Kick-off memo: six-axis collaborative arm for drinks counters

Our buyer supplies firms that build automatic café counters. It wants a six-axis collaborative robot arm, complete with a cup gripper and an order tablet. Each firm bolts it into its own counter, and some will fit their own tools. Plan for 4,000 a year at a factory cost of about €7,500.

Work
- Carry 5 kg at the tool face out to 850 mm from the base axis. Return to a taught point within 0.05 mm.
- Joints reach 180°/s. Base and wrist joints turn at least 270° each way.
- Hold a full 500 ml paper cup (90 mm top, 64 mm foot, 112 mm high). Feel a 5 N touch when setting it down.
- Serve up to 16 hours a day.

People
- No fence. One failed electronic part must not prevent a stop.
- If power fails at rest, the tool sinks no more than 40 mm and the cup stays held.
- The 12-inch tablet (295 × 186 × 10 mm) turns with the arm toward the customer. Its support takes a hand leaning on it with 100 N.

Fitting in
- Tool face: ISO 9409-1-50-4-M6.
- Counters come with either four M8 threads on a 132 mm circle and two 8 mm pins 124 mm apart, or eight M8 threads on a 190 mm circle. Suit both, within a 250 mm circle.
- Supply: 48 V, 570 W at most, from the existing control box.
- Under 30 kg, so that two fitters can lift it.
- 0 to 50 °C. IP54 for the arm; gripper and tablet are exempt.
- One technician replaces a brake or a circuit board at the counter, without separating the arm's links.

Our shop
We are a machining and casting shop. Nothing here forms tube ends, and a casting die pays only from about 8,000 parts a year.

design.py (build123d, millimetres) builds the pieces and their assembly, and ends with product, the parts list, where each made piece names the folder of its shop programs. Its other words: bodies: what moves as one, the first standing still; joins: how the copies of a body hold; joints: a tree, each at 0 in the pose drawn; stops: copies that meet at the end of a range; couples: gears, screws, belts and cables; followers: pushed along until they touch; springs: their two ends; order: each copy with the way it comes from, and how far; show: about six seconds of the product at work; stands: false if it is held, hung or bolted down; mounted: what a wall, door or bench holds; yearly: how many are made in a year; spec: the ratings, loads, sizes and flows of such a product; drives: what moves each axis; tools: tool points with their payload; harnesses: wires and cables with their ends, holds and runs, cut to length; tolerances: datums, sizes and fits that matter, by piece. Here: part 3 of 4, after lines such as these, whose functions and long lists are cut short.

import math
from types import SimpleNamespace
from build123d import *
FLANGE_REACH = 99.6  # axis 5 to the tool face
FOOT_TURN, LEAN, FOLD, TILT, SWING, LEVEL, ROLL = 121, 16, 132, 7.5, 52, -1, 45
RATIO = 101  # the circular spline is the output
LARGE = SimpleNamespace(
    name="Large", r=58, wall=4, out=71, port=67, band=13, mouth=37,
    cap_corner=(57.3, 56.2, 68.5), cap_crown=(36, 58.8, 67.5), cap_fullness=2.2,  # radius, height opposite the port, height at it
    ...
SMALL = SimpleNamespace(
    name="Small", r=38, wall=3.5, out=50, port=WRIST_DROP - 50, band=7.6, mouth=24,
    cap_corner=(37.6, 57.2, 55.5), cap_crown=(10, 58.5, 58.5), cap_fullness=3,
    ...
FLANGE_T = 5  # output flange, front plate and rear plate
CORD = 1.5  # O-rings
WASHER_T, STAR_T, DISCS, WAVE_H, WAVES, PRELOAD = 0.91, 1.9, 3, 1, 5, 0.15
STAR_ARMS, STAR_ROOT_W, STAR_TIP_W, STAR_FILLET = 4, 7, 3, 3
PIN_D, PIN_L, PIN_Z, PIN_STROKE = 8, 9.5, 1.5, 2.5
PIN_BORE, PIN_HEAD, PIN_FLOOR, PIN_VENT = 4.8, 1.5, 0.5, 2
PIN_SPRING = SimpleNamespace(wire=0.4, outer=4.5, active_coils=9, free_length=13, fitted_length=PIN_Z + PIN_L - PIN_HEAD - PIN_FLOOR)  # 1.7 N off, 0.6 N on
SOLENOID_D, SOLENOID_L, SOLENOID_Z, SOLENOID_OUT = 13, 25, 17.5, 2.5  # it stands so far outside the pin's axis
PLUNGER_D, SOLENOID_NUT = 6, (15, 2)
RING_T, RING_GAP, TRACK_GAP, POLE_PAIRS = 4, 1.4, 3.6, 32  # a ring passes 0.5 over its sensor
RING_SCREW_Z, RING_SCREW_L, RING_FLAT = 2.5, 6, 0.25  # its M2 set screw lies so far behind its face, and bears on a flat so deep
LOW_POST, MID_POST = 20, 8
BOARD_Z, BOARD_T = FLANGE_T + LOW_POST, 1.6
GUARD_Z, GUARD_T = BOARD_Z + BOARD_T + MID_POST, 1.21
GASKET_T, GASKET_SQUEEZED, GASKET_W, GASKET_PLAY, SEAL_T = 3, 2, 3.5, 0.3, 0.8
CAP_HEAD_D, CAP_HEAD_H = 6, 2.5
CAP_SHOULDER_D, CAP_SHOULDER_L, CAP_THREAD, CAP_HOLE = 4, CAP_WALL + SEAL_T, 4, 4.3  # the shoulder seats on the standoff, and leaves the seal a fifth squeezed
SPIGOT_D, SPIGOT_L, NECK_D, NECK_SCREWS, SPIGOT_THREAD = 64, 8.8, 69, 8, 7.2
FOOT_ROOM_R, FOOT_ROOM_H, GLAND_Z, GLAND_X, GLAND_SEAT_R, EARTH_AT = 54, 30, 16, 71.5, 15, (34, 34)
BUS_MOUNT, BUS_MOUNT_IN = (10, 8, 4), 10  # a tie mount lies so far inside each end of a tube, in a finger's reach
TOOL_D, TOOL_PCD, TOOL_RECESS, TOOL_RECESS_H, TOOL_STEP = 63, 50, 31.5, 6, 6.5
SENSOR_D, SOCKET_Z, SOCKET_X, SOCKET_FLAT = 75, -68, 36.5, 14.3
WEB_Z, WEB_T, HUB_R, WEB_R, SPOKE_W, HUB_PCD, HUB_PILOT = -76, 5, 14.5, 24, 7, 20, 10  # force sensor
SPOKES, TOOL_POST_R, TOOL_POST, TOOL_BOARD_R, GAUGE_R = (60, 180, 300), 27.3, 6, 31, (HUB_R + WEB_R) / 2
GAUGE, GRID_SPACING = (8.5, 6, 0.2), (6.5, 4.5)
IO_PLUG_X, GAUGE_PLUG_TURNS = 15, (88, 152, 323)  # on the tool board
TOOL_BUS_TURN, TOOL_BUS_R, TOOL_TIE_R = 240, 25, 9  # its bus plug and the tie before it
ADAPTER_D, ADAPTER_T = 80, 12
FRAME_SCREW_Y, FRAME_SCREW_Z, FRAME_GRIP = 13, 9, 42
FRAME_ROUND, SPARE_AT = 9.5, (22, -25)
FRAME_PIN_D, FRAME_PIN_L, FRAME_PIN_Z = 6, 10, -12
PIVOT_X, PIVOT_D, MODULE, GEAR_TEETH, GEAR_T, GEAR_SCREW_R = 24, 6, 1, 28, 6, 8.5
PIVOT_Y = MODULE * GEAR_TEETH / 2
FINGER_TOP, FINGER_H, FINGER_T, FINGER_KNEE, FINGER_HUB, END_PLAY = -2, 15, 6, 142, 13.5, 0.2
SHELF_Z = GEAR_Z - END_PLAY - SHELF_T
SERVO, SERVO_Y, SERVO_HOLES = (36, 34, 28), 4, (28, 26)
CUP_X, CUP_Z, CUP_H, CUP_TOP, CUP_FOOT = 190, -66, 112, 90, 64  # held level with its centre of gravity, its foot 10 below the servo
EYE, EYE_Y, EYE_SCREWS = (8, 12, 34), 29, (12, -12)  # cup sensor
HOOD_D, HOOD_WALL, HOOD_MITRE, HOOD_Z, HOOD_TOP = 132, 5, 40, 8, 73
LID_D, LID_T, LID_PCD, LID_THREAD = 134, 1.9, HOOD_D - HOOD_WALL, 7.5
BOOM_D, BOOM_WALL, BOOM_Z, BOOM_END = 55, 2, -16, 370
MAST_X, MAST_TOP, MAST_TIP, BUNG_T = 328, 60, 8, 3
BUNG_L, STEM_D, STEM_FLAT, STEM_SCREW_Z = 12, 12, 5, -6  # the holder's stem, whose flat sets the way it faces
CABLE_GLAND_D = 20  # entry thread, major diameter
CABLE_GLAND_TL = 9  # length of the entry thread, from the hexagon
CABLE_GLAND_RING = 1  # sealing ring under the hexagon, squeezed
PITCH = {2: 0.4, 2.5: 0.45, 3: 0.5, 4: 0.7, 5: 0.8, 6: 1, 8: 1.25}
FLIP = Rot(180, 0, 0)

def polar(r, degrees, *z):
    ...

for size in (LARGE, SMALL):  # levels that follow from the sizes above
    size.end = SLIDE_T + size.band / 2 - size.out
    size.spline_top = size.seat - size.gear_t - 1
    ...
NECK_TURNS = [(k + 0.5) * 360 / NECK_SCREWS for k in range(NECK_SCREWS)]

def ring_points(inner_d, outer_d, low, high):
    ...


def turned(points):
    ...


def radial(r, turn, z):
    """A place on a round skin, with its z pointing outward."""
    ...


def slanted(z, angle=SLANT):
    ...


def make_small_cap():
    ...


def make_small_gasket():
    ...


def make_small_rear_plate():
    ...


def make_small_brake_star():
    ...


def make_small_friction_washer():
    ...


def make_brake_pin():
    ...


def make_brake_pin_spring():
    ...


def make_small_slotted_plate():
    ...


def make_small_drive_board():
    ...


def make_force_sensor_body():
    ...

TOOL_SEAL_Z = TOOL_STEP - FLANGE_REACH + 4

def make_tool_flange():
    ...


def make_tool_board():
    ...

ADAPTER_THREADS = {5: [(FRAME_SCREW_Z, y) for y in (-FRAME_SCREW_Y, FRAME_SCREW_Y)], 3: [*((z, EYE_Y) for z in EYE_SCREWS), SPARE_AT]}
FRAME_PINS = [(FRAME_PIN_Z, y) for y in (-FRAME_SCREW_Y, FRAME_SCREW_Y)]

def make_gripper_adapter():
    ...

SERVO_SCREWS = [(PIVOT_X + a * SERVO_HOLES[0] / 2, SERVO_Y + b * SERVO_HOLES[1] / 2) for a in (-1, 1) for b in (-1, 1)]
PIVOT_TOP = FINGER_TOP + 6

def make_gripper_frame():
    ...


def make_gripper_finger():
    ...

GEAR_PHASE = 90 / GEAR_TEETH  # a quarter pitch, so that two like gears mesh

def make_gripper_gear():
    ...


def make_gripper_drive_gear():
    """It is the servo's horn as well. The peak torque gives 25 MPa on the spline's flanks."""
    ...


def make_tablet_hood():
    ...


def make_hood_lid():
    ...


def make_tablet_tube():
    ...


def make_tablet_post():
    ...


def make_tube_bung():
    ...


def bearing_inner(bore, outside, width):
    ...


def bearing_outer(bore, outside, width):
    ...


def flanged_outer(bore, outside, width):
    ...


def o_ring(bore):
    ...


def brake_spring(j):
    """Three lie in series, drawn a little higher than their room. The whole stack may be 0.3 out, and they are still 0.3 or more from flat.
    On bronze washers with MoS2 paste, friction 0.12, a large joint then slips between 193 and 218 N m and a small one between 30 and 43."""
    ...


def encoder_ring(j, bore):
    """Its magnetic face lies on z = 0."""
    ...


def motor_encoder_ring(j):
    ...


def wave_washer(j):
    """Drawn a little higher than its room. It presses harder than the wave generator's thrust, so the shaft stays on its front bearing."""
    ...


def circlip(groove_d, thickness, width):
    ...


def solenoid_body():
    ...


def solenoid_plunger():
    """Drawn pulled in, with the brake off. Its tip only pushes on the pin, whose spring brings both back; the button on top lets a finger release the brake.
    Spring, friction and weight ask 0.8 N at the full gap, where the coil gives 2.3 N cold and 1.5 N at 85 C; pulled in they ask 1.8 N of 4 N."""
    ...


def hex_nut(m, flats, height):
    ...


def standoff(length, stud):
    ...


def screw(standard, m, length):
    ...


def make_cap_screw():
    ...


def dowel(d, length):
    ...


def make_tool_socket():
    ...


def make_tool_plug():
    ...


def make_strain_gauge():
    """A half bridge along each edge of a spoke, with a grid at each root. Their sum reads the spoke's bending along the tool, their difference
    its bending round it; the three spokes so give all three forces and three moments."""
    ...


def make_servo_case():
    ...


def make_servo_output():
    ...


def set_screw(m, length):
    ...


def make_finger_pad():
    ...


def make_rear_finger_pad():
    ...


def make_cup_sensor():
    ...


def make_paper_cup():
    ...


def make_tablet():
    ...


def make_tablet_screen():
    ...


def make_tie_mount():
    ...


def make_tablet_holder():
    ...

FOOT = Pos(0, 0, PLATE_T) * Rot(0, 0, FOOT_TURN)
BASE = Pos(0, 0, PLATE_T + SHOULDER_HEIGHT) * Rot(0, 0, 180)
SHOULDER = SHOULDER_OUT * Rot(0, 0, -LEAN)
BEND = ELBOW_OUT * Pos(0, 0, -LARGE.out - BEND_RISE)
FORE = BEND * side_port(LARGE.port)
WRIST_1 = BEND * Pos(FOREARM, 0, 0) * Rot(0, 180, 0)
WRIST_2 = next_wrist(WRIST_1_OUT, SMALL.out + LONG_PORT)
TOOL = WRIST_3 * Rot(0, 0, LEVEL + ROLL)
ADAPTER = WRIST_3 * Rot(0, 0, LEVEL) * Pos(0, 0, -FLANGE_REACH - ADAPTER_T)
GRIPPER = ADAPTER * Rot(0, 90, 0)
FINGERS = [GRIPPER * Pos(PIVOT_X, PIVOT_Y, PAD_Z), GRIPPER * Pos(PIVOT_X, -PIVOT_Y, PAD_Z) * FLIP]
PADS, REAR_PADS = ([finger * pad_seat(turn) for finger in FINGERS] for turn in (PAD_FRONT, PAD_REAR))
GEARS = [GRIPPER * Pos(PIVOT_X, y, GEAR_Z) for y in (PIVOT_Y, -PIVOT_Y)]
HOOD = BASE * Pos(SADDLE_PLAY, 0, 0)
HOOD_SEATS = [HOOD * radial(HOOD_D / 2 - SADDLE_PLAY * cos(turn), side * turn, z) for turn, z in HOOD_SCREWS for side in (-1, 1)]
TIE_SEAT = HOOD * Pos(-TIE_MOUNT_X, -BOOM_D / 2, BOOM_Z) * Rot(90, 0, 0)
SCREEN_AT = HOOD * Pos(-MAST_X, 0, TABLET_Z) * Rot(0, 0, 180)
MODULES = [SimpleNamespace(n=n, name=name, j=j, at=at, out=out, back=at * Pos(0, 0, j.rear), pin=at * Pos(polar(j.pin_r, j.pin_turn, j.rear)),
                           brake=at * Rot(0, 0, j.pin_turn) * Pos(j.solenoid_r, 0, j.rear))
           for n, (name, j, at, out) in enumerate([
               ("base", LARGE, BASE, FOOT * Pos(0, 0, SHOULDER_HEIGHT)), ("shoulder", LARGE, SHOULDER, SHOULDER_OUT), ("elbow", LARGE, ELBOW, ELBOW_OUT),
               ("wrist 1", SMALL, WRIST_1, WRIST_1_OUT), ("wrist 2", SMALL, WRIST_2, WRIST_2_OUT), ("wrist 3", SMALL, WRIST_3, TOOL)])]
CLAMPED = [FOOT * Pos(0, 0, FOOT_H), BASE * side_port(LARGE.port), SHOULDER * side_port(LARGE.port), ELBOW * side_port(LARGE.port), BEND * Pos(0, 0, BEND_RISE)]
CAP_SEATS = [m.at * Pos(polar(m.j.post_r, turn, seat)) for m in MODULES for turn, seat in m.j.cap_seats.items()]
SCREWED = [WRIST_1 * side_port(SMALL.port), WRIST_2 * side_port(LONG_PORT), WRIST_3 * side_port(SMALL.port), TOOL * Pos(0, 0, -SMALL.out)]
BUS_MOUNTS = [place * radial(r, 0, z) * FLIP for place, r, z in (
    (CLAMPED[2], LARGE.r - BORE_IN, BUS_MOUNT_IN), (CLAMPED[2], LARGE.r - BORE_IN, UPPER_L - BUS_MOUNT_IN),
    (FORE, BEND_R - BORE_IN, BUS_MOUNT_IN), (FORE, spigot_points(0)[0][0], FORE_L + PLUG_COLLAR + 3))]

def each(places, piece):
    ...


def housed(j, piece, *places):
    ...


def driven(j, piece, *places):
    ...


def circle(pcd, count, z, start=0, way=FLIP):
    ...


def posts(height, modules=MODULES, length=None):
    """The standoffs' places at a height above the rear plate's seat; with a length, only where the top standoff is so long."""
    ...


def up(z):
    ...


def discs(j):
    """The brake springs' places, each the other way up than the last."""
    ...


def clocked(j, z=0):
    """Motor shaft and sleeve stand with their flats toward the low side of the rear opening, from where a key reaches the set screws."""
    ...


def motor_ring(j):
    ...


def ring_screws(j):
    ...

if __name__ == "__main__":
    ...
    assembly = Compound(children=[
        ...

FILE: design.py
        *housed(SMALL, bearing_inner(*SMALL.rear_bearing), up(SMALL.bearing_z)),  # Small rear bearing inner ring
        *housed(SMALL, bearing_outer(*SMALL.rear_bearing), up(SMALL.bearing_z)),  # Small rear bearing outer ring
        *housed(SMALL, wave_washer(SMALL), up(SMALL.bearing_z + SMALL.rear_bearing[2])),  # Small bearing wave washer
        *housed(SMALL, make_small_rear_plate()),  # Small rear plate
        *housed(SMALL, make_small_friction_washer(), clocked(SMALL, SMALL.star_z - WASHER_T), clocked(SMALL, SMALL.star_z + STAR_T)),  # Small friction washer
        *housed(SMALL, make_small_brake_star(), up(SMALL.star_z) * Rot(0, 0, SMALL.pin_turn + 180 / STAR_ARMS)),  # Small brake star
        *housed(SMALL, brake_spring(SMALL), *discs(SMALL)),  # Small brake spring
        *housed(SMALL, circlip(*SMALL.clip), up(SMALL.clip_z)),  # Small circlip
        *housed(SMALL, motor_encoder_ring(SMALL), motor_ring(SMALL)),  # Small motor encoder ring
        *housed(SMALL, make_small_drive_board(), up(SMALL.board_z)),  # Small drive board
        *housed(SMALL, encoder_ring(SMALL, SMALL.ring_bore), clocked(SMALL, SMALL.ring_z)),  # Small output encoder ring
        *housed(SMALL, make_small_slotted_plate(), up(SMALL.rear + GUARD_Z)),  # Small slotted plate
        *driven(SMALL, bearing_inner(*SMALL.sleeve_bearing), up(SMALL.sleeve_bearing_z)),  # Small sleeve bearing inner ring
        *housed(SMALL, flanged_outer(*SMALL.sleeve_bearing), up(SMALL.sleeve_bearing_z)),  # Small sleeve bearing outer ring
        *housed(SMALL, make_small_gasket(), Location(slanted(SMALL.mouth)) * up(GASKET_SQUEEZED - GASKET_T)),  # Small gasket
        *housed(SMALL, make_small_cap()),  # Small cap
        *each([m.at * place for m in MODULES for place in ring_screws(m.j)], set_screw(2, RING_SCREW_L)),  # Ring set screw
        *each([m.brake for m in MODULES], solenoid_body()),  # Brake solenoid
        *each([m.brake for m in MODULES], solenoid_plunger()),  # Solenoid plunger
        *each([m.brake * up(BOARD_Z + BOARD_T) for m in MODULES], hex_nut(SOLENOID_D, *SOLENOID_NUT)),  # Solenoid nut
        *each([m.pin * up(PIN_Z) for m in MODULES], make_brake_pin()),  # Brake pin
        *each([m.pin * up(PIN_FLOOR) for m in MODULES], make_brake_pin_spring()),  # Brake pin spring
        *each(posts(FLANGE_T), standoff(LOW_POST, 10)),  # Board standoff
        *each(posts(BOARD_Z + BOARD_T), standoff(MID_POST, 6)),  # Plate standoff
        *each(posts(GUARD_Z + GUARD_T, length=6), standoff(6, 6)),  # Short cap standoff
        *each(posts(GUARD_Z + GUARD_T, length=16), standoff(16, 6)),  # Long cap standoff
        *each(CAP_SEATS, turned(ring_points(CAP_SHOULDER_D - 0.2, CAP_HEAD_D, -0.1, SEAL_T + 0.1))),  # Cap seal
        *each([seat * up(SEAL_T) for seat in CAP_SEATS], make_cap_screw()),  # Cap screw
        TOOL * make_force_sensor_body(),  # Force sensor body-1
        TOOL * make_tool_flange(),  # Tool flange-1
        TOOL * up(TOOL_SEAL_Z) * o_ring(61),  # Tool O-ring-1
        *each([TOOL * place for place in circle(HUB_PCD, 6, WEB_Z, 0, Pos())], screw("ISO4762", 4, 12)),  # Hub screw
        *each([TOOL * Rot(0, 0, turn) * Pos(GAUGE_R, 0, WEB_Z) for turn in SPOKES], make_strain_gauge()),  # Strain gauge
        *each([TOOL * Rot(0, 0, turn) * Pos(TOOL_POST_R, 0, WEB_Z) for turn in SPOKES], turned(ring_points(3.2, 6, 0, TOOL_POST))),  # Tool board spacer
        TOOL * up(WEB_Z + TOOL_POST) * make_tool_board(),  # Tool board-1
        *each([TOOL * Pos(polar(TOOL_POST_R, turn, WEB_Z + TOOL_POST + BOARD_T)) for turn in SPOKES], screw("ISO7380", 3, 12)),  # Tool board screw
        TOOL * radial(SOCKET_X, 0, SOCKET_Z) * make_tool_socket(),  # Tool socket-1
        TOOL * radial(SOCKET_X, 0, SOCKET_Z) * make_tool_plug(),  # Tool plug-1
        TOOL * Pos(TOOL_PCD / 2, 0, -FLANGE_REACH - 6) * dowel(6, 10),  # Tool pin-1
        ADAPTER * make_gripper_adapter(),  # Gripper adapter-1
        *each([ADAPTER * place for place in circle(TOOL_PCD, 4, 0)], screw("ISO10642", 6, 20)),  # Adapter screw
        ADAPTER * Pos(SPARE_AT) * FLIP * screw("ISO7380", 3, 6),  # Blanking screw-1
        *each([ADAPTER * Pos(*at, -FRAME_PIN_L / 2 + 1) for at in FRAME_PINS], dowel(FRAME_PIN_D, FRAME_PIN_L)),  # Frame pin
        GRIPPER * make_gripper_frame(),  # Gripper frame-1
        *each([GRIPPER * Pos(FRAME_GRIP, y, z) * Rot(0, 90, 0) for z, y in ADAPTER_THREADS[5]], screw("ISO4762", 5, 50)),  # Frame screw
        *each(FINGERS, make_gripper_finger()),  # Gripper finger
        GEARS[0] * Rot(0, 0, GEAR_PHASE) * make_gripper_drive_gear(),  # Gripper drive gear-1
        GEARS[1] * Rot(0, 0, GEAR_PHASE) * make_gripper_gear(),  # Gripper gear-1
        *each([gear * place for gear in GEARS for place in circle(2 * GEAR_SCREW_R, 2, 0)], screw("ISO10642", 3, 12)),  # Gripper gear screw
        *each(PADS, make_finger_pad()),  # Finger pad
        *each(REAR_PADS, make_rear_finger_pad()),  # Rear finger pad
        *each([pad * up(-FINGER_T) * FLIP for pad in PADS], screw("ISO7380", 4, 10)),  # Pad screw
        GRIPPER * Pos(PIVOT_X, PIVOT_Y, PIVOT_TOP - 20) * dowel(PIVOT_D, 20),  # Short pivot pin-1
        GRIPPER * Pos(PIVOT_X, -PIVOT_Y, PIVOT_TOP - 32) * dowel(PIVOT_D, 32),  # Long pivot pin-1
        GRIPPER * make_servo_case(),  # Servo case-1
        GRIPPER * Pos(PIVOT_X, PIVOT_Y, 0) * Rot(0, 0, GEAR_PHASE) * make_servo_output(),  # Servo output-1
        *each([GRIPPER * Pos(x, y, SHELF_Z - 20.5) * FLIP for x, y in SERVO_SCREWS], screw("ISO4762", 3, 25)),  # Servo screw
        GRIPPER * make_cup_sensor(),  # Cup sensor-1
        *each([GRIPPER * Pos(EYE[0] - 2, EYE_Y, z) * Rot(0, 90, 0) for z in EYE_SCREWS], screw("ISO7380", 3, 12)),  # Cup sensor screw
        GRIPPER * Pos(CUP_X, 0, CUP_Z) * make_paper_cup(),  # Paper cup-1
        HOOD * make_tablet_hood(),  # Tablet hood-1
        *each(HOOD_SEATS, set_screw(5, 8)),  # Hood set screw
        HOOD * up(HOOD_TOP) * make_hood_lid(),  # Hood lid-1
        *each([HOOD * place for place in circle(LID_PCD, 4, HOOD_TOP + LID_T, 45, Pos())], screw("ISO4762", 2.5, 8)),  # Lid screw
        HOOD * up(BOOM_Z) * Rot(0, 0, 180) * make_tablet_tube(),  # Tablet tube-1
        HOOD * Pos(-MAST_X, 0, BOOM_Z) * Rot(0, -90, 0) * make_tablet_post(),  # Tablet post-1
        *each([HOOD * Pos(-MAST_X, 0, MAST_TOP), HOOD * Pos(-BOOM_END, 0, BOOM_Z) * Rot(0, -90, 0)], make_tube_bung()),  # Tube bung
        TIE_SEAT * make_tie_mount(),  # Tie mount-1
        SCREEN_AT * make_tablet_holder(),  # Tablet holder-1
        HOOD * Pos(-MAST_X, 0, MAST_TOP) * radial(STEM_FLAT + 25, 0, STEM_SCREW_Z) * screw("ISO4762", 5, 25),  # Holder screw-1
        SCREEN_AT * make_tablet(),  # Tablet-1
        SCREEN_AT * make_tablet_screen(),  # Tablet screen-1
    ])


# ---- The product
def point(place, *at):
    return [round(v, 3) for v in (place * Pos(*at)).position]


def way(place, *along):
    return [round(v, 6) for v in (place * Pos(*along)).position - place.position]


def copies(piece, count, skip=0):
    return [f"{piece}-{skip + k + 1}" for k in range(count)]


def own(m, *pieces):
    """The copies of these pieces in module m; a name in small letters is that of a piece which comes in both sizes."""
    def count(of, piece):
        tops = list(of.j.posts.values())
        return {"output screw": of.j.spline_n, "gear screw": of.j.gear_n, "wave generator screw": 4, "friction washer": 2, "brake spring": DISCS, "sleeve ferrule": 2, "Ring set screw": 2,
                "Board standoff": len(tops), "Plate standoff": len(tops), "Short cap standoff": tops.count(6), "Long cap standoff": tops.count(16),
                "Cap screw": len(tops), "Cap seal": len(tops)}.get(piece, 1)

    names = []
    for piece in pieces:
        if piece == "housing":
            names.append([*copies("Large housing", 3), "Wrist housing-1", "Long wrist housing-1", "Wrist housing-2"][m.n])
        elif piece[0].islower() or piece == "O-ring":
            names += copies(f"{m.j.name} {piece}", count(m, piece), m.n % 3 * count(m, piece))
        else:
            names += copies(piece, count(m, piece), sum(count(before, piece) for before in MODULES[:m.n]))
    return names


def made(material, finish, *names, **more):
    return {name: {"folder": name.lower().replace(" ", "_"), "material": material, "finish": finish, **more} for name in names}


def bought(name, material, finish, grams, *threads, **more):
    return {"bought": name, "material": material, "finish": finish, "grams": grams, **({"threads": list(threads)} if threads else {}), **more}


def thread(male, d, start, end, pitch=None):
    return {"male": male, "d": d, "pitch": pitch or PITCH[d], "from": list(start), "to": list(end)}


def bought_standoff(length, stud):
    return bought(f"male-female hexagon standoff M3 x {length} + {stud}, 5 across flats, steel", "zinc steel", "nickel", round(0.15 * length + 0.05 * stud, 1),
                  thread(True, 3, (0, 0, 0), (0, 0, -stud)), thread(False, 3, (0, 0, length), (0, 0, max(1, length - 7))))


def module_pieces(j):
    def by_size(large, small):
        return large if j is LARGE else small

    def ring(bore, grams):
        return bought(f"magnetic encoder ring {j.ring_d} x {bore} x {RING_T} on a hub for a set screw, absolute, nonius tracks of {POLE_PAIRS} and {POLE_PAIRS - 1} pole pairs, poles {j.pole} wide",
                      "steel with a ferrite face", "black", grams, thread(False, 2, (bore / 2, 0, RING_SCREW_Z), (j.ring_d / 2, 0, RING_SCREW_Z)))

    gear = by_size("strain wave reducer, high-torque hat unit 25 with crossed roller bearing, 100 to 1, 140 N m average",
                   "strain wave reducer, high-torque hat unit 14 with crossed roller bearing, 100 to 1, 14 N m average")
    motor = by_size("frameless torque motor 70 x 18, bore 40, 1.25 N m, 48 V, 3100 rpm", "frameless torque motor 50 x 8, bore 26, 0.25 N m, 48 V, 3800 rpm")
    front = by_size(bought("thin section bearing 6807, 35 x 47 x 7, radial, 4.7 kN", "bearing steel", "ground steel", 14), {"bought": "BEARING 6804"})
    rear = {"bought": by_size("BEARING 6805", "BEARING 6803")}
    tip = bought(by_size("flanged thin section bearing F6701, 12 x 18 x 4, radial, 0.9 kN", "flanged miniature bearing MF128, 8 x 12 x 3.5, radial, 0.5 kN"), "bearing steel", "ground steel", by_size(1.7, 0.6))
    output_threads = [thread(False, j.gear_m, place.position, place.position + (0, 0, 7)) for place in circle(j.spline_pcd, j.spline_n, j.spline_top)]
    return {f"{j.name} {name}": entry for name, entry in {
        "flexspline": bought(gear, "alloy steel", "bright steel", by_size(135, 43)),
        "crossed roller outer ring": bought(gear, "bearing steel", "grey steel", by_size(400, 125)),
        "crossed roller inner ring": bought(gear, "bearing steel", "bright steel", by_size(440, 115), *output_threads),
        "circular spline": bought(gear, "cast iron", "grey steel", by_size(170, 45)),
        "wave generator": bought(gear, "bearing steel", "bright steel", by_size(165, 32)),
        "gear screw": {"bought": by_size("ISO4762 M4x30", "ISO4762 M3x20")},
        "output screw": {"bought": by_size("ISO4762 M4x20", "ISO4762 M3x16")},
        "wave generator screw": {"bought": by_size("ISO4762 M3x10", "ISO4762 M2x6")},
        "stator": bought(motor, "laminated silicon steel", "steel", by_size(161, 40)),
        "windings": bought(motor, "copper, potted", "copper", by_size(110, 36)),
        "rotor": bought(motor, "steel ring with neodymium magnets", "nickel", by_size(112, 33)),
        "front bearing inner ring": front, "front bearing outer ring": front, "rear bearing inner ring": rear, "rear bearing outer ring": rear,
        "sleeve bearing inner ring": tip, "sleeve bearing outer ring": tip,
        "shaft seal": bought("rotary shaft seal {} x {} x {}, nbr".format(*j.seal), "rubber NBR", "black rubber", by_size(8, 2)),
        "O-ring": {"bought": f"ORING {j.front_d - 2.5}x{CORD}"},
        "bearing wave washer": bought(by_size("wave spring washer 36.6 x 32.4 x 0.5, 1.5 high, 160 N", "wave spring washer 25.6 x 21.4 x 0.3, 1.4 high, 90 N"), "spring steel", "bright steel",
                                      by_size(0.9, 0.4), flexible=True),
        "sleeve bush": bought(f"plastic plain bush {j.sleeve_d} x {j.shaft_bore} x {j.bush_l}", "PA6, with solid lubricant", "grey plastic", by_size(1, 0.3)),
        "brake spring": bought(by_size("conical spring washer 30 x 22.3 x 0.7, 1.55 high, 620 N at 0.95", "conical spring washer 20 x 14.3 x 0.45, 0.95 high, 180 N at 0.65"),
                               "spring steel", "bright steel", by_size(1.6, 0.5), flexible=True),
        "circlip": bought(f"shaft circlip DIN 471 {j.tail_d} x {j.clip[1]}", "spring steel", "blackened spring steel", by_size(1.5, 0.6), flexible=True),
        "motor encoder ring": ring(j.ring_seat, by_size(16, 14)), "output encoder ring": ring(j.ring_bore, by_size(22, 17)),
    }.items()}


SOLENOID = "tubular push solenoid 13 x 25, coned pole, 15 ohm, stroke 2.5; 2.3 N at full stroke on 12 V, 9.6 W for 25% duty; holds 4 N on 3 V"
GLAND_UNIT = "cable gland M20 x 1.5, cable 7 to 13 mm, nylon, IP68"
GLAND_PIECES = ["Cable gland body-1", "Cable gland seal-1", "Cable gland dome nut-1"]
# At its rated 2.4 N m the four pads press with 17.5 N and carry 7.5 N wet, 13.5 N dry; a full cup weighs 5 N. The worm keeps the grip without power
SERVO_UNIT = "bus servo 12 V, 0.8 A, 5 rpm, with self-locking worm gear, RS-485, encoder and sensor input, 3 N m"
PIECES = {
    **made("mild steel S235", "#2b2a28 paint", "Mounting plate"),
    **made("aluminium A380", "#8f8c86 paint", "Large housing", "Wrist housing", "Long wrist housing"),
    **made("aluminium A356", "#8f8c86 paint", "Elbow bend"),
    **made("aluminium 6061-T6", "aluminium", "Foot", "Upper arm tube", "Forearm tube", "Forearm spigot", "Large clamp half", "Forearm clamp half", "Large output flange",
           "Small output flange", "Large front plate", "Small front plate", "Large rear plate", "Small rear plate", "Tool flange", "Gripper adapter",
           "Gripper frame", "Gripper finger", "Tablet hood", "Hood lid", "Tablet tube", "Tablet post", "Tube bung"),
    **made("aluminium 7075-T6", "aluminium", "Force sensor body"),
    **made("aluminium 5052-H32", "aluminium", "Large slotted plate", "Small slotted plate"),
    **made("steel C45", "ground steel", "Large motor shaft", "Small motor shaft", "Brake pin"),
    **made("steel C45", "blackened steel", "Large brake star", "Small brake star"),
    **made("stainless steel 304", "stainless steel", "Large cable sleeve", "Small cable sleeve"),
    **made("brass C360", "brass", "Gripper gear", "Gripper drive gear"),
    **made("PC-ABS", "#a5cbe0 plastic", "Large cap", "Small cap"),
    **made("acetal (POM)", "black plastic", "Large sleeve ferrule", "Small sleeve ferrule"),
    **made("PTFE", "white plastic", "Large slide ring", "Small slide ring"),

    **made("rubber NBR", "black rubber", "Large band", "Forearm band", "Wrist band"),
    **made("foam", "black rubber", "Large gasket", "Small gasket"),  # closed-cell EPDM, self-adhesive
    **made("FR4", "green", "Large drive board", "Small drive board", "Tool board"),
    **made("phosphor bronze", "bronze", "Large friction washer", "Small friction washer"),
    **made("spring steel", "bright steel", "Brake pin spring"),
    **module_pieces(LARGE), **module_pieces(SMALL),
    **{name: {"bought": standard} for name, standard in {
        "Foot pin": "ISO2338 8x16", "Earth screw": "ISO7380 M4x8", "Clamp screw": "ISO4762 M4x14",
        "Wrist screw with thread lock": "ISO7380 M3x8", "Tool O-ring": f"ORING 61x{CORD}", "Hub screw": "ISO4762 M4x12",
        "Tool board screw": "ISO7380 M3x12", "Tool pin": "ISO2338 6x10", "Adapter screw": "ISO10642 M6x20", "Frame screw": "ISO4762 M5x50",
        "Gripper gear screw": "ISO10642 M3x12", "Short pivot pin": "ISO2338 6x20", "Long pivot pin": "ISO2338 6x32",
        "Ring set screw": f"ISO4026 M2x{RING_SCREW_L}", "Servo screw": "ISO4762 M3x25", "Cup sensor screw": "ISO7380 M3x12", "Blanking screw": "ISO7380 M3x6", "Frame pin": "ISO2338 6x10",
        "Wrist dowel": "ISO2338 3x6", "Forearm dowel": "ISO2338 3x6", "Lid screw": "ISO4762 M2.5x8", "Holder screw": "ISO4762 M5x25", "Hood set screw": "ISO4026 M5x8"}.items()},
    "Foot bolt": {"bought": "ISO4762 M8x25", "finish": "zinc steel"}, "Pad screw": {"bought": "ISO7380 M4x10", "finish": "zinc steel"},
    "Cap screw": bought("precision shoulder screw 4 x 3, M3, stainless A2", "stainless steel", "stainless steel", 1,
                        thread(True, 3, (0, 0, -CAP_SHOULDER_L), (0, 0, -CAP_SHOULDER_L - CAP_THREAD))),
    "Board standoff": bought_standoff(LOW_POST, 10), "Plate standoff": bought_standoff(MID_POST, 6),
    "Short cap standoff": bought_standoff(6, 6), "Long cap standoff": bought_standoff(16, 6),
    "Earth washer": bought("serrated lock washer DIN 6798 A 4.3 x 8", "spring steel", "zinc steel", 0.2),
    "Cap seal": bought("sealing washer 3.8 x 6 x 1, nbr, captive on its screw", "rubber NBR", "black rubber", 0.02),
    "Tool board spacer": bought("aluminium spacer 3.2 x 6 x 6", "aluminium", "aluminium", 0.3),
    "Brake solenoid": bought(SOLENOID, "steel and copper", "zinc steel", 16, thread(True, SOLENOID_D, (0, 0, BOARD_Z), (0, 0, BOARD_Z + 6), 0.75)),
    "Solenoid plunger": bought(SOLENOID, "nickel-plated steel", "steel", 4.5),
    "Solenoid nut": bought(f"panel nut M{SOLENOID_D} x 0.75", "brass", "nickel", 1, thread(False, SOLENOID_D, (0, 0, 0), (0, 0, 2), 0.75)),
    "Cable gland body": bought(GLAND_UNIT, "pa6", "black plastic", 6.5, thread(True, CABLE_GLAND_D, (0, 0, CABLE_GLAND_RING), (0, 0, CABLE_GLAND_RING - CABLE_GLAND_TL), 1.5)),
    "Cable gland seal": bought(GLAND_UNIT, "rubber", "black rubber", 2.1),
    "Cable gland dome nut": bought(GLAND_UNIT, "pa6", "black plastic", 4.2),
    "Strain gauge": bought("silicon strain gauges, two half bridges on one backing, 1000 ohm, gauge factor 150", "polyimide", "#c9882b plastic", 0.05),
    "Tool socket": bought("circular connector M8 A, 8 pins, panel, 30 V, 1.5 A", "brass, nickel plated", "nickel", 4, thread(True, 8, (0, 0, 0), (0, 0, -7), 0.5), thread(True, 8, (0, 0, 1.5), (0, 0, 7), 1)),
    "Tool plug": bought("circular cable plug M8 A, 8 pins, angled, 30 V, 1.5 A", "pa66", "black plastic", 6, thread(False, 8, (0, 0, 2), (0, 0, 7), 1)),
    "Servo case": bought(SERVO_UNIT, "pa6, glass-filled", "black plastic", 55),
    "Servo output": bought(SERVO_UNIT, "steel", "steel", 6),
    "Finger pad": bought("domed rubber pad 12 x 5 with M4 insert", "rubber", "grey rubber", 1, thread(False, 4, (0, 0, 0), (0, 0, 4.5))),
    "Rear finger pad": bought("domed rubber pad 12 x 5, self-adhesive", "rubber", "grey rubber", 0.6),
    "Cup sensor": bought("photoelectric sensor, diffuse, 12 V, 20 mA", "ABS", "#4a4038 plastic", 6),
    "Paper cup": bought("paper cup 500 ml", "card", "#e0b46e", 12, prop=True),
    "Tie mount": bought("self-adhesive cable tie mount 13 x 13", "pa66", "black plastic", 0.4),
    "Bus tie mount": bought("cable tie mount 10 x 8, for bonding", "pa66", "black plastic", 0.3),
    "Tablet holder": bought("tablet clip with sprung jaws and a 12 mm steel stem with a flat", "PA6-GF30", "black plastic", 95),
    "Tablet": bought("tablet computer, 12 inch, 5 V, 10 W", "PC-ABS", "black plastic", 700),
    "Tablet screen": bought("tablet computer, 12 inch, 5 V, 10 W", "glass", "#e8f6fb plastic", 60),
}

ON_HOUSING = ("housing", "stator", "windings", "flexspline", "crossed roller outer ring", "gear screw", "front plate", "O-ring", "shaft seal", "front bearing outer ring",
              "rear bearing outer ring", "bearing wave washer", "rear plate", "drive board", "slotted plate", "gasket", "cap", "Brake solenoid", "Solenoid nut",
              "Brake pin spring", "sleeve bearing outer ring", "Board standoff", "Plate standoff", "Short cap standoff", "Long cap standoff", "Cap seal", "Cap screw")
# The slide ring floats between housing and band, and is listed with the output
ON_OUTPUT = ("output flange", "slide ring", "cable sleeve", "sleeve ferrule", "output screw", "circular spline", "crossed roller inner ring", "output encoder ring", "sleeve bearing inner ring")
ON_ROTOR = ("motor shaft", "sleeve bush", "rotor", "wave generator", "wave generator screw", "front bearing inner ring", "rear bearing inner ring", "friction washer",
            "brake spring", "circlip", "motor encoder ring")
LINKS = ["foot", "turret", "upper arm", "forearm", "wrist link 1", "wrist link 2", "hand"]
J1, J2, J3, J4, J5, J6 = MODULES


def clamp(k):
    """Halves, screws and band of clamped coupling k."""
    halves, band = (copies("Large clamp half", 2, 2 * k), f"Large band-{k + 1}") if k < len(CLAMPED) else (copies("Forearm clamp half", 2), "Forearm band-1")
    return [*halves, *copies("Clamp screw", 2, 2 * k), band]


def neck(k):
    """Screws and band of screwed coupling k."""
    return [*copies("Wrist screw with thread lock", NECK_SCREWS, k * NECK_SCREWS), f"Wrist band-{k + 1}"]


def output(m):
    return [*own(m, *ON_OUTPUT), own(m, "Ring set screw")[1]]


GRIPPER_GEARS = ["Gripper drive gear-1", "Gripper gear-1"]
BUS_TIE_MOUNTS = copies("Bus tie mount", len(BUS_MOUNTS))


def finger(k):
    return [f"Gripper finger-{k + 1}", GRIPPER_GEARS[k], *copies("Gripper gear screw", 2, 2 * k), f"Finger pad-{k + 1}", f"Rear finger pad-{k + 1}", f"Pad screw-{k + 1}"]


# The cup is held by the fingers' friction only, but is listed with the hand
BODIES = dict(zip(LINKS, [
    ["Mounting plate-1", "Foot-1", *copies("Foot pin", 2), *copies("Foot bolt", 4), *GLAND_PIECES, "Earth screw-1", "Earth washer-1", *clamp(0), *output(J1)],
    [*own(J1, *ON_HOUSING), *clamp(1), *output(J2), "Tablet hood-1", "Hood lid-1", "Tablet tube-1", "Tablet post-1", "Tablet holder-1", "Tablet-1", "Tablet screen-1", *copies("Hood set screw", 4),
     *copies("Tube bung", 2), *copies("Lid screw", 4), "Holder screw-1", "Tie mount-1"],
    [*own(J2, *ON_HOUSING), *clamp(2), "Upper arm tube-1", *BUS_TIE_MOUNTS[:2], *clamp(3), *own(J3, *ON_HOUSING)],
    [*output(J3), *clamp(4), "Elbow bend-1", *clamp(5), "Forearm tube-1", "Forearm spigot-1", "Forearm dowel-1", *BUS_TIE_MOUNTS[2:], "Wrist dowel-1", *neck(0), *own(J4, *ON_HOUSING)],
    [*output(J4), "Wrist dowel-2", *neck(1), *own(J5, *ON_HOUSING)],
    [*output(J5), "Wrist dowel-3", *neck(2), *own(J6, *ON_HOUSING)],
    [*output(J6), "Wrist dowel-4", *neck(3), "Force sensor body-1", "Tool flange-1", "Tool O-ring-1", *copies("Hub screw", 6), *copies("Strain gauge", 3), *copies("Tool board spacer", 3),
     "Tool board-1", *copies("Tool board screw", 3), "Tool socket-1", "Tool plug-1", "Tool pin-1", "Gripper adapter-1", *copies("Adapter screw", 4), "Gripper frame-1",
     *copies("Frame screw", 2), *copies("Frame pin", 2), "Blanking screw-1", "Short pivot pin-1", "Long pivot pin-1", "Servo case-1", *copies("Servo screw", 4), "Cup sensor-1",
     *copies("Cup sensor screw", 2), "Paper cup-1"]]))
BODIES |= {"driven finger": [*finger(0), "Servo output-1"], "geared finger": finger(1)}


def put(names, place=None, along=(0, 0, 1), travel=130):
    return {"put": [names] if isinstance(names, str) else names, **({"from": way(place, *along), "travel": travel} if place else {})}


def group(name, steps, place=None, along=(0, 0, 1), travel=130):
    return [{"group": name, "steps": steps}, put(f"@{name}", place, along, travel)]


FRONT = (0, 0, -1)


def module_steps(m):
    def front(*pieces):
        return put(own(m, *pieces), m.at, FRONT)

    def rear(*pieces):
        return put(own(m, *pieces), m.at)

    washers, ferrules = own(m, "friction washer"), own(m, "sleeve ferrule")
    motor_screw, output_screw = (put(name, m.at * place, travel=12) for name, place in zip(own(m, "Ring set screw"), ring_screws(m.j)))
    return [
        put(own(m, "housing")), front("stator", "windings"), rear("rear plate"), rear("Board standoff"), front("bearing wave washer"),
        *group(f"{m.name} shaft", [put(own(m, "motor shaft")), rear("sleeve bush"), rear("rotor"), rear("rear bearing inner ring", "rear bearing outer ring"),
                                   front("front bearing inner ring", "front bearing outer ring")], m.at, FRONT),
        *group(f"{m.name} front plate", [put(own(m, "front plate")), rear("O-ring"), front("shaft seal")], m.at, FRONT),
        front("flexspline", "crossed roller outer ring", "crossed roller inner ring", "circular spline", "wave generator"), front("gear screw"), front("wave generator screw"),
        front("output flange"), front("output screw"),
        *group(f"{m.name} sleeve", [put(own(m, "cable sleeve")), put(ferrules[0], m.at, FRONT, 10), put(ferrules[1], m.at, travel=10)], m.at, FRONT),
        front("slide ring"), *[put(f"Wrist dowel-{m.n - 1}", m.out, (1, 0, 0), 15)] * (m.j is SMALL),
        rear("Brake pin spring"), rear("Brake pin"), put(washers[0], m.at), rear("brake star"), put(washers[1], m.at), *[put(disc, m.at) for disc in own(m, "brake spring")],
        rear("circlip"), rear("motor encoder ring"), motor_screw,
        *group(f"{m.name} board", [put(own(m, "drive board")), front("Brake solenoid", "Solenoid plunger"), rear("Solenoid nut")], m.at),
        rear("Plate standoff"), rear("output encoder ring"), output_screw, rear("slotted plate"), rear("Short cap standoff", "Long cap standoff"),
        rear("sleeve bearing inner ring", "sleeve bearing outer ring")]


def cap_steps(m):
    return [*group(f"{m.name} cap", [put(own(m, "cap")), put(own(m, "gasket"), m.at, FRONT, 50)], m.at, travel=70), *[put(own(m, piece), m.at, travel=70) for piece in ("Cap seal", "Cap screw")]]


# The bands are closed rubber rings. Each waits on the link beside its coupling and is stretched over it at the end
def clamp_steps(k):
    place, (first, second, one, other, band) = [*CLAMPED, FORE][k], clamp(k)
    return [put(first, place, (0, 1, 0), 70), put(second, place, (0, -1, 0), 70), put(one, place, (0, 1, 0), 70), put(other, place, (0, -1, 0), 70), {"put": [band], "in_place": "opened"}]


def neck_steps(k):
    *screws, band = neck(k)
    return [*[put(name, SCREWED[k], polar(1, turn, 0), 20) for name, turn in zip(screws, NECK_TURNS)], {"put": [band], "in_place": "opened"}]


def finger_steps(k):
    body, gear, one, other, pad, rear_pad, pad_screw = finger(k)
    return group(f"finger {k + 1}", [put(body), put(gear, GRIPPER, FRONT, 20), put([one, other], GRIPPER, FRONT, 20), put(pad, PADS[k], travel=20), put(pad_screw, PADS[k], FRONT, 20),
                                     put(rear_pad, REAR_PADS[k], travel=20)], FINGERS[k], (0, 1, 0), 50)


MOUNT_STEPS = [put(name, place, travel=10) for name, place in zip(BUS_TIE_MOUNTS, BUS_MOUNTS)]
# Threads in joints, couplings, gripper and hood go in with medium thread lock; the cap screws have a nylon patch, the earth screw its washer.
# Torques in N m: gear, output and hub screws 4.5 (M4) or 2 (M3), clamps 2.8, wrist screws 1.3, adapter 8, foot 20, caps 0.4, the hood's set screws 0.3, the rings' 0.1.
# Each output ring is set on a 0.5 plastic gauge over its sensor. To change a board or a brake, the slotted plate lifts off with its bearing, and each ring by its set screw.
# The friction washers go in with MoS2 paste. The arm cable is threaded and earthed while the foot's underside is open, before it goes on the plate.
ORDER = [
    put("Mounting plate-1"), put(copies("Foot pin", 2), FOOT),
    *group("foot", [put("Foot-1"), put(GLAND_PIECES, FOOT, (1, 0, 0), 30), put("Earth washer-1", FOOT, FRONT, 50), put("Earth screw-1", FOOT, FRONT, 50)], FOOT),
    put(copies("Foot bolt", 4), FOOT),
    *group("base", module_steps(J1), BASE), *clamp_steps(0),
    *group("shoulder", module_steps(J2), SHOULDER), *clamp_steps(1),
    *group("upper arm", [put("Upper arm tube-1"), *MOUNT_STEPS[:2]], CLAMPED[2]), *clamp_steps(2),
    *group("elbow", module_steps(J3), CLAMPED[2]), *clamp_steps(3),
    *group("forearm", [
        put("Forearm tube-1"),
        *group("forearm spigot", [put("Forearm spigot-1"), put("Forearm dowel-1", SCREWED[0], (-1, 0, 0), 15), put("Wrist dowel-1", SCREWED[0], (1, 0, 0), 15)], FORE, travel=40),
        *MOUNT_STEPS[2:],
        *group("wrist 1", module_steps(J4), FORE, travel=40), *neck_steps(0), put("Elbow bend-1", FORE, FRONT, 40), *clamp_steps(5)], BEND, FRONT, 40), *clamp_steps(4),
    *group("wrist 2", module_steps(J5), WRIST_1, FRONT, 40), *neck_steps(1),
    *group("wrist 3", module_steps(J6), WRIST_2, FRONT, 40), *neck_steps(2),
    *group("sensing flange", [
        put("Force sensor body-1"), put(copies("Strain gauge", 3), TOOL), *group("tool flange", [put("Tool flange-1"), put("Tool O-ring-1", TOOL)], TOOL, FRONT),
        put(copies("Hub screw", 6), TOOL), put(copies("Tool board spacer", 3), TOOL), put("Tool board-1", TOOL), put(copies("Tool board screw", 3), TOOL),
        put("Tool socket-1", TOOL, (1, 0, 0), 20)], TOOL, FRONT, 40), *neck_steps(3),
    *group("tablet arm", [put("Tablet hood-1"), put("Tablet tube-1", BASE, (-1, 0, 0)), put("Tablet post-1", BASE), put("Tube bung-1", BASE), put("Tube bung-2", BASE, (-1, 0, 0))], BASE, travel=115),
    *[put(name, place, travel=20) for name, place in zip(copies("Hood set screw", 4), HOOD_SEATS)],
    *[step for m in MODULES for step in cap_steps(m)],
    *group("adapter", [put("Gripper adapter-1"), put("Tool pin-1", TOOL, travel=20), put([*copies("Frame pin", 2), "Blanking screw-1"], TOOL, FRONT, 20)], TOOL, FRONT, 20),
    put(copies("Adapter screw", 4), TOOL, FRONT, 30),
    put("Cup sensor-1", TOOL, FRONT, 20), put(copies("Cup sensor screw", 2), TOOL, FRONT, 20),
    *group("gripper", [
        put("Gripper frame-1"), *finger_steps(0), *finger_steps(1), put(["Short pivot pin-1", "Long pivot pin-1"], GRIPPER, FRONT, 50),
        put(["Servo case-1", "Servo output-1"], GRIPPER, FRONT, 40), put(copies("Servo screw", 4), GRIPPER, FRONT, 40)], TOOL, FRONT, 30),
    put(copies("Frame screw", 2), TOOL, FRONT, 70), put("Tool plug-1", TOOL, (1, 0, 0), 20),
    put("Hood lid-1", BASE, travel=30), put(copies("Lid screw", 4), BASE, travel=20), put("Tie mount-1", TIE_SEAT, travel=20),
    put("Tablet holder-1", BASE, travel=20), put("Holder screw-1", BASE, (1, 0, 0), 30), put(["Tablet-1", "Tablet screen-1"], BASE, (-1, 0, 0), 200),
    put("Paper cup-1", GRIPPER, travel=70)]

# Each axis turns 360 degrees each way from its zero, where the arm lies stretched out backward. There are no stops: the controller keeps the links apart,
# so the elbow is used to about 160 degrees each way. It also keeps the shoulder to 120 degrees each side of upright, to spare its wires, which are tied with it upright and not at its zero.
ZERO = (FOOT_TURN, 90 + LEAN, FOLD, LEAN + FOLD + TILT - 270, -SWING, -LEVEL - ROLL)
JOINTS, JOINS, COUPLES, FOLLOWERS, DRIVES, STOPS, SPRINGS = [], [], [], [], [], [], []
for m in MODULES:
    carried = m.n < 2  # base and shoulder stand on their outputs, so their housings turn
    holder, line = LINKS[m.n + carried], {"at": point(m.at, 0, 0, m.j.seat - m.j.gear_t / 2), "axis": way(m.at, 0, 0, 1)}
    BODIES |= {f"{m.name} rotor": [*own(m, *ON_ROTOR), own(m, "Ring set screw")[0]], f"{m.name} star": own(m, "brake star"),
               f"{m.name} plunger": own(m, "Solenoid plunger"), f"{m.name} brake pin": own(m, "Brake pin")}
    JOINTS += [{"name": m.name, "type": "hinge", "on": LINKS[m.n], "moves": LINKS[m.n + 1], **line, "range": [ZERO[m.n] - 360, ZERO[m.n] + 360]},
               {"name": f"{m.name} rotor", "type": "hinge", "on": holder, "moves": f"{m.name} rotor", **line},
               {"name": f"{m.name} slip", "type": "hinge", "on": f"{m.name} rotor", "moves": f"{m.name} star", **line, "holds_by": own(m, "friction washer", "brake star")[1:]},
               {"name": f"{m.name} brake", "type": "slide", "on": holder, "moves": f"{m.name} plunger", "at": point(m.brake, 0, 0, BOARD_Z), "axis": line["axis"], "range": [0, PIN_STROKE]},
               {"name": f"{m.name} brake pin", "type": "slide", "on": holder, "moves": f"{m.name} brake pin", "at": point(m.pin, 0, 0, PIN_L), "axis": line["axis"], "range": [0, PIN_STROKE]}]
    FOLLOWERS.append({"joint": f"{m.name} brake pin", "between": own(m, "Brake pin", "Solenoid plunger"), "toward": 1})
    COUPLES.append({"follows": f"{m.name} rotor", "drive": m.name, "ratio": -RATIO if carried else RATIO,
                    "between": own(m, "wave generator", "flexspline" if carried else "circular spline"), "unit": True})
    # Rated is what a joint may hold for long: in a large one the motor sets it, in a small one the gear's average
    DRIVES.append({"joint": m.name, "by": own(m, "stator", "rotor"), "rated": 126 if m.j is LARGE else 14, "peak": 150 if m.j is LARGE else 28, "speed": 180, "brake": True})
    STOPS += [{"joint": f"{m.name} brake", "at": end, "between": own(m, "Solenoid plunger", "Brake solenoid")} for end in (0, PIN_STROKE)]
    SPRINGS.append({"copy": own(m, "Brake pin spring")[0], "from": [holder, point(m.pin, 0, 0, PIN_FLOOR)], "to": [f"{m.name} brake pin", point(m.pin, 0, 0, PIN_FLOOR + PIN_SPRING.fitted_length)]})
    JOINS += [[*own(m, "stator", "housing"), "glue"], [*own(m, "rotor", "motor shaft"), "glue"], [*own(m, "cable sleeve", "output flange"), "glue"],
              *[[name, *own(m, "cable sleeve"), "press"] for name in own(m, "sleeve ferrule")], [*own(m, "shaft seal", "front plate"), "press"],
              [*own(m, "front bearing inner ring", "motor shaft"), "press"], [*own(m, "rear bearing inner ring", "motor shaft"), "press"], [*own(m, "sleeve bush", "motor shaft"), "press"],
              [*own(m, "sleeve bearing outer ring", "slotted plate"), "glue"], [*own(m, "gasket", "cap"), "glue"]]
# The grip has no stops. At 0 the pads touch the cup, and the servo presses on a little past it, up to its torque limit
JOINTS += [{"name": "grip", "type": "hinge", "on": "hand", "moves": "driven finger", "at": point(FINGERS[0]), "axis": way(GRIPPER, 0, 0, 1), "range": [0, 15]},
           {"name": "second finger", "type": "hinge", "on": "hand", "moves": "geared finger", "at": point(FINGERS[1]), "axis": way(GRIPPER, 0, 0, 1), "range": [-15, 0]}]
COUPLES.append({"follows": "second finger", "drive": "grip", "ratio": -1, "between": GRIPPER_GEARS[::-1]})
DRIVES.append({"joint": "grip", "by": ["Servo case-1", "Servo output-1"], "rated": 2.4, "peak": 3, "speed": 30, "brake": True})
JOINS += [*[[pin, "Mounting plate-1", "press"] for pin in copies("Foot pin", 2)], ["Forearm spigot-1", "Forearm tube-1", "press"], ["Tool pin-1", "Gripper adapter-1", "press"],
          *[[gauge, "Force sensor body-1", "glue"] for gauge in copies("Strain gauge", 3)], ["Short pivot pin-1", "Gripper frame-1", "press"], ["Long pivot pin-1", "Gripper frame-1", "press"],
          ["Tablet tube-1", "Tablet hood-1", "weld"], ["Tablet post-1", "Tablet tube-1", "weld"], ["Tube bung-1", "Tablet post-1", "weld"],
          ["Tablet hood-1", "Large housing-1", "glue"], ["Tie mount-1", "Tablet tube-1", "glue"],
          *[[*pair, "glue"] for pair in zip(BUS_TIE_MOUNTS, ["Upper arm tube-1", "Upper arm tube-1", "Forearm tube-1", "Forearm spigot-1"])],
          *[[pin, "Gripper adapter-1", "press"] for pin in copies("Frame pin", 2)], ["Forearm dowel-1", "Forearm spigot-1", "press"],
          *[[*pair, "press"] for pair in zip(copies("Wrist dowel", 4), ["Forearm spigot-1", *copies("Small output flange", 3)])],
          ["Tube bung-2", "Tablet tube-1", "weld"], ["Tablet holder-1", "Tablet-1", "clamp"], *[[f"Rear finger pad-{k}", f"Gripper finger-{k}", "glue"] for k in (1, 2)]]

# Supply: 48 V, 10 A without end, through the arm cable from the control box, which isn't drawn and holds its breaker.
# The stop button there ends the run telegrams and cuts the 48 V. On either sign each of a board's two processors drops its brake pin; under 40 V the 12 V fails by itself.
# The supply passes from board to board beside the RS-485 pair; the elbow's board feeds the wrists' thinner wires from plug J5, through a 3 A fuse.
# The cable's screen is earthed in the control box. Each drive board makes 12 V, 1 A and 3.3 V, 0.25 A; its second processor cuts the 12 V of gate drivers and brake.
# Motors: the bridge of their joint's board, plug J3; a large one has two leads a phase, for 16 A at peak torque. Brakes: its 12 V switch, plug J4; 0.8 A to pull in, 0.2 A to hold.
# Encoders: two nonius sensors on the board, facing the rings. The poles are so narrow that the far ring's field is under 0.5% of the near one's.
# Strain gauges: the tool board's converter, plugs J3 to J5. Tool socket: off, 12 or 24 V, 1 A from a converter of its own.
# Servo: 12 V, 0.8 A and RS-485 from the tool socket. Cup sensor: the servo's input.
# Tablet: 5 V, 2 A from a 48 V converter under the counter, which the control box feeds and which isn't drawn either
# Each bus is tied on the bench, in its housing or at both ends of its open tube. As the coupling is offered up, its crimped contacts pass the straight sleeve or the board's notch;
# it is then tied under the cap, and they are pushed into their plug. It is sleeved under each tie on metal, and crosses its joint as four loose wires.
BUS_NETS = ("+48V", "GND", "BUS_A", "BUS_B")
BUS_POWER = [("AWG16", 10), ("AWG16", 8.5), ("AWG16", 5.5), ("AWG22", 2.7), ("AWG24", 2), ("AWG24", 1.3), ("AWG24", 0.6)]
LARGE.amps, SMALL.amps, BRAKE_AMPS = 10, 1.5, 0.8  # in the windings with 5 kg at full reach, and in a brake's coil
SOCKET_NETS = {"TOOL_A": "white", "TOOL_B": "brown", "IN1": "green", "IN0": "yellow", "TOOL_V": "grey", "OUT1": "pink", "OUT0": "blue", "GND": "red"}
CUFF = 10
SERVO_CORES = ("TOOL_A", "TOOL_B", "TOOL_V", "GND")


def harness(name, after, length, start, end, route, **more):
    return {"name": name, "after": after, "ends": {"a": start, "b": end}, "runs": [["a", length, *route, "b"]], **more}


def sleeved(*via):
    return {"via": list(via), "cover": "sleeve"}


def wires(*cores):
    return [[net, f"a.{pin}", f"b.{pin}", size, amps] for pin, (net, size, amps) in enumerate(cores, 1)]


def bus_wires(k):
    (power, amps), pair = BUS_POWER[k], "AWG22" if k < 4 else "AWG26"
    sizes = [f"{size} PTFE flex {colour}" for size, colour in ((power, "red"), (power, "black"), (pair, "white"), (pair, "blue"))]
    return wires(*zip(("+48V_WRISTS>+48V", *BUS_NETS[1:]) if k == J4.n else BUS_NETS, sizes, (amps, amps, 0.05, 0.05)))


def plug(m, ref):
    return {"board": own(m, "drive board")[0], "ref": ref, "fitted_in_place": True, "keyed": "by pin count; J1 is white and J2 black"}


def lead(on, place, at, out, row=(0, 1, 0), by="lead", **more):
    return {"on": on, "by": by, "at": point(place, *at), "out": way(place, *out), "row": way(place, *row), **more}


def bundle_r(m):
    return 2.5 if m.j is LARGE else 1.8


def tied(name, on, place, **more):
    """A tie round the sleeved bundle, which lies along the place's x; the sleeve ends just past it."""
    return {name: {"tie": on, "at": point(place), "along": way(place, 1, 0, 0), **more}, f"{name} cuff": {"at": point(place, CUFF, 0, 0), "along": way(place, 1, 0, 0)}}


def plate_tie(m, after, r=None):
    return tied("plate", own(m, "slotted plate")[0], m.at * Rot(0, 0, m.j.tie_turn) * Pos(m.j.guard_r - 1.1, 0, m.j.guard_top + (r or bundle_r(m))) * Rot(0, 0, -90), after=after)


def beside_post(m, z):
    return m.back * Rot(0, 0, min(m.j.posts)) * Pos(m.j.post_r, -2.9 - bundle_r(m), z) * Rot(0, 90, 0)


def post_tie(m):
    return tied("post", own(m, "Board standoff")[0], beside_post(m, FLANGE_T + 12))


def upper_post_tie(m, after):
    place = beside_post(m, GUARD_Z - MID_POST / 2)
    return {"tie": own(m, "Plate standoff")[0], "after": after, "at": point(place), "along": way(place, 1, 0, 0)}


def mount_tie(k, r):
    return {"tie": BUS_TIE_MOUNTS[k], "at": point(BUS_MOUNTS[k], 0, 0, BUS_MOUNT[2] + r), "along": way(BUS_MOUNTS[k], -1, 0, 0)}


def past_solenoid(m):
    return point(m.at, polar(m.j.guard_r - 4, m.j.pin_turn + 15, m.j.guard_top + 6))


def through_shaft(m):
    """From the tie on the slotted plate in a curl to the sleeve, and down it."""
    r, turn, top, rise = m.j.guard_r, m.j.tie_turn, m.j.guard_top, 12 if m.j is LARGE else 9
    return [point(m.at, polar(0.85 * r, turn - 35, top + 0.7 * rise)), point(m.at, polar(0.35 * r, turn - 65, top + rise)), *[point(m.at, 0, 0, z) for z in (top, 0, m.j.face - FLANGE_T - 3)]]


def to_post(m):
    """From the side port past the motor to the tie on the first standoff."""
    return [point(m.at, m.j.r, 5, 0), point(m.at, polar(m.j.wire_r, m.j.bus_turn - 6, m.j.rear + 2))]


def over_board(m):
    """Through the board's notch to plug J2."""
    notch, socket = Vector(polar(m.j.wire_r, m.j.bus_turn, m.j.board_z)), Vector(*m.j.bus_plug, m.j.board_z)
    return [point(m.at, notch), point(m.at, (notch + socket) / 2 + (0, 0, 25 if m.j is LARGE else 18))]


def bus(name, after, k, start, end, holds, *runs):
    return {"name": name, "after": after, "ends": {"a": start, "b": end}, "holds": holds, "runs": list(runs), "wires": bus_wires(k)}


def joint_bus(name, m, to, mated, first, free, last):
    """From joint m's board through its shaft to the board of the joint on its output, tied at both."""
    return bus(name, f"@{to.name} board", max(m.n, to.n), {**plug(m, "J1"), "after": mated}, plug(to, "J2"), plate_tie(m, mated) | post_tie(to),
               sleeved("a", first, *[past_solenoid(m)] * (m.j is LARGE), "plate", CUFF, "plate cuff"), ["plate cuff", free, *through_shaft(m), *to_post(to), "post cuff"],
               sleeved("post cuff", CUFF, "post", last, *over_board(to), "b"))


FEED = {"name": "Arm cable", "after": "Earth screw-1",
        "ends": {"box": {"by": "open", "at": point(FOOT, 207, 0, -3), "out": way(FOOT, -1, 0, 0)}, "a": {"by": "strip", "at": point(FOOT, 42, 0, GLAND_Z), "along": way(FOOT, -1, 0, 0)},
                 "b": {**plug(J1, "J1"), "after": "@base"}, "earth": lead("Earth screw-1", FOOT, (*EARTH_AT, FOOT_ROOM_H), (-0.707, -0.707, 0), FRONT, "ring M4")},
        "holds": {"gland": {"by": "Cable gland seal-1", "at": point(FOOT, GLAND_X + 17, 0, GLAND_Z), "along": way(FOOT, -1, 0, 0)}, **plate_tie(J1, "@base")},
        "runs": [["box", 121, "gland", 46.5, "a"], sleeved("b", 75, past_solenoid(J1), "plate", CUFF, "plate cuff"),
                 ["plate cuff", 282, *through_shaft(J1), point(FOOT, 8, 0, 30), "a"], ["a", 55, point(FOOT, 16, 10, 22), "earth"]],
        "wires": [*bus_wires(0), ["PE", "a.5", "earth.1", "1.5 mm2 flex green-yellow"]],
        "cables": [{"kind": "3x1.5 + 2x0.34 screened PVC cable", "d": 12.1, "from": "box", "to": "a",
                    "cores": [[net, str(pin), str(pin), colour, amps] for pin, (net, colour, amps) in
                              enumerate(zip((*BUS_NETS, "PE"), ("red", "black", "white 0.34 mm2", "blue 0.34 mm2", "green-yellow"), (10, 10, 0.05, 0.05, 0)), 1)]}]}
TOOL_BUS = TOOL * Rot(0, 0, TOOL_BUS_TURN) * up(WEB_Z + TOOL_POST + BOARD_T)
HARNESSES = [
    FEED,
    joint_bus("Shoulder bus", J2, J1, "@shoulder", 75, 223, 56),
    bus("Upper arm bus", BUS_TIE_MOUNTS[1], 2, {**plug(J2, "J2"), "after": "@upper arm"}, {**plug(J3, "J2"), "after": "@elbow"},
        {"shoulder": upper_post_tie(J2, "@upper arm"), "low": mount_tie(0, bundle_r(J3)), "high": mount_tie(1, bundle_r(J3)), "elbow": upper_post_tie(J3, "@elbow")},
        sleeved("a", 43, over_board(J2)[1], "shoulder", 96, *to_post(J2)[::-1], "low", 271.5, "high", 96, *to_post(J3), "elbow", 43, over_board(J3)[1], "b")),
    bus("Forearm bus", BUS_TIE_MOUNTS[3], 3, {**plug(J3, "J5"), "after": "@forearm"}, {**plug(J4, "J2"), "after": "@wrist 1"},
        {**plate_tie(J3, "@forearm", bundle_r(J4)), "high": mount_tie(2, bundle_r(J4)), "low": mount_tie(3, bundle_r(J4)), "post": upper_post_tie(J4, "@wrist 1")},
        sleeved("a", 60, past_solenoid(J3), "plate", CUFF, "plate cuff"), ["plate cuff", 275, *through_shaft(J3), point(BEND, 20, 0, 25), "high"],
        sleeved("high", 266, "low", 76, *to_post(J4), "post", 34, over_board(J4)[1], "b")),
    joint_bus("Wrist 1 bus", J4, J5, "@wrist 2", 37, 200, 46),
    joint_bus("Wrist 2 bus", J5, J6, "@wrist 3", 37, 177, 46),
    bus("Wrist 3 bus", "Tool socket-1", 6, {**plug(J6, "J1"), "after": "@sensing flange"}, {"board": "Tool board-1", "ref": "J1"},
        {**plate_tie(J6, "@sensing flange"), "board": {"tie": "Tool board-1", "at": point(TOOL_BUS, TOOL_TIE_R, 0, 1.3), "along": way(TOOL_BUS, 1, 0, 0)}},
        sleeved("a", 37, "plate", CUFF, "plate cuff"), ["plate cuff", 150, *through_shaft(J6), "board", 8, "b"])]
for m in MODULES:
    side, large = m.at * Rot(0, 0, m.j.lead_turn), m.j is LARGE
    phases = [(f"MOTOR_{phase}", f"{'AWG18' if large else 'AWG24'} PTFE {colour}", m.j.amps / (1 + large)) for phase, colour in zip("UVW", ("brown", "black", "grey"))]
    HARNESSES += [
        harness(f"{m.name.capitalize()} motor", f"@{m.name} board", 70 if large else 55,
                lead(own(m, "windings")[0], side, (m.j.lead_r + 1, 0, m.j.stator_top + m.j.coil), (0, 0, 1)), plug(m, "J3"),
                [point(side, m.j.wire_r - 6, 0, m.j.rear + 12), point(side, m.j.wire_r, 0, m.j.board_z), point(side, (m.j.wire_r + m.j.motor_plug) / 2, 0, m.j.board_z + (23 if large else 15))],
                wires=wires(*sorted(phases * (1 + large)))),
        harness(f"{m.name.capitalize()} brake", f"@{m.name} board", 28,
                lead(own(m, "Brake solenoid")[0], m.brake, (0, -SOLENOID_D / 2, SOLENOID_Z + SOLENOID_L - 2), (0, -1, 0), (1, 0, 0)),
                plug(m, "J4"), [point(m.brake, 1, -13, SOLENOID_Z + SOLENOID_L - 2)], wires=wires(("+12V_SAFE", "AWG28 PTFE red", BRAKE_AMPS), ("BRAKE", "AWG28 PTFE blue", BRAKE_AMPS)))]
for k, (turn, plug_turn) in enumerate(zip(SPOKES, GAUGE_PLUG_TURNS), 1):
    gauge_nets = {"+3V3": "red", f"GAUGE{2 * k - 1}": "white", f"GAUGE{2 * k}": "green", "GND": "black"}
    HARNESSES.append(harness(f"Gauge {k}", "Tool board-1", 30, lead(f"Strain gauge-{k}", TOOL * Rot(0, 0, turn), (GAUGE_R, 0, WEB_Z + GAUGE[2]), (0, 0, 1), pitch=0.6),
                             {"board": "Tool board-1", "ref": f"J{k + 2}", "fitted_in_place": True, "keyed": "by the length of its wires"},
                             [point(TOOL, *polar(GAUGE_R, turn, WEB_Z + 10)), point(TOOL, *polar(GAUGE_R, (turn + plug_turn) / 2, WEB_Z + 18))],
                             wires=wires(*[(net, f"AWG32 PTFE {colour}", 0.01) for net, colour in gauge_nets.items()])))
SOCKET, SERVO_BACK = TOOL * radial(SOCKET_X, 0, SOCKET_Z), PIVOT_X - SERVO[0] / 2
WRAP = [point(GRIPPER, -2 - turn / 50, *polar(ADAPTER_D / 2 + 1.4, turn)) for turn in range(20, 320, 30)]  # the sensor's cable round the adapter
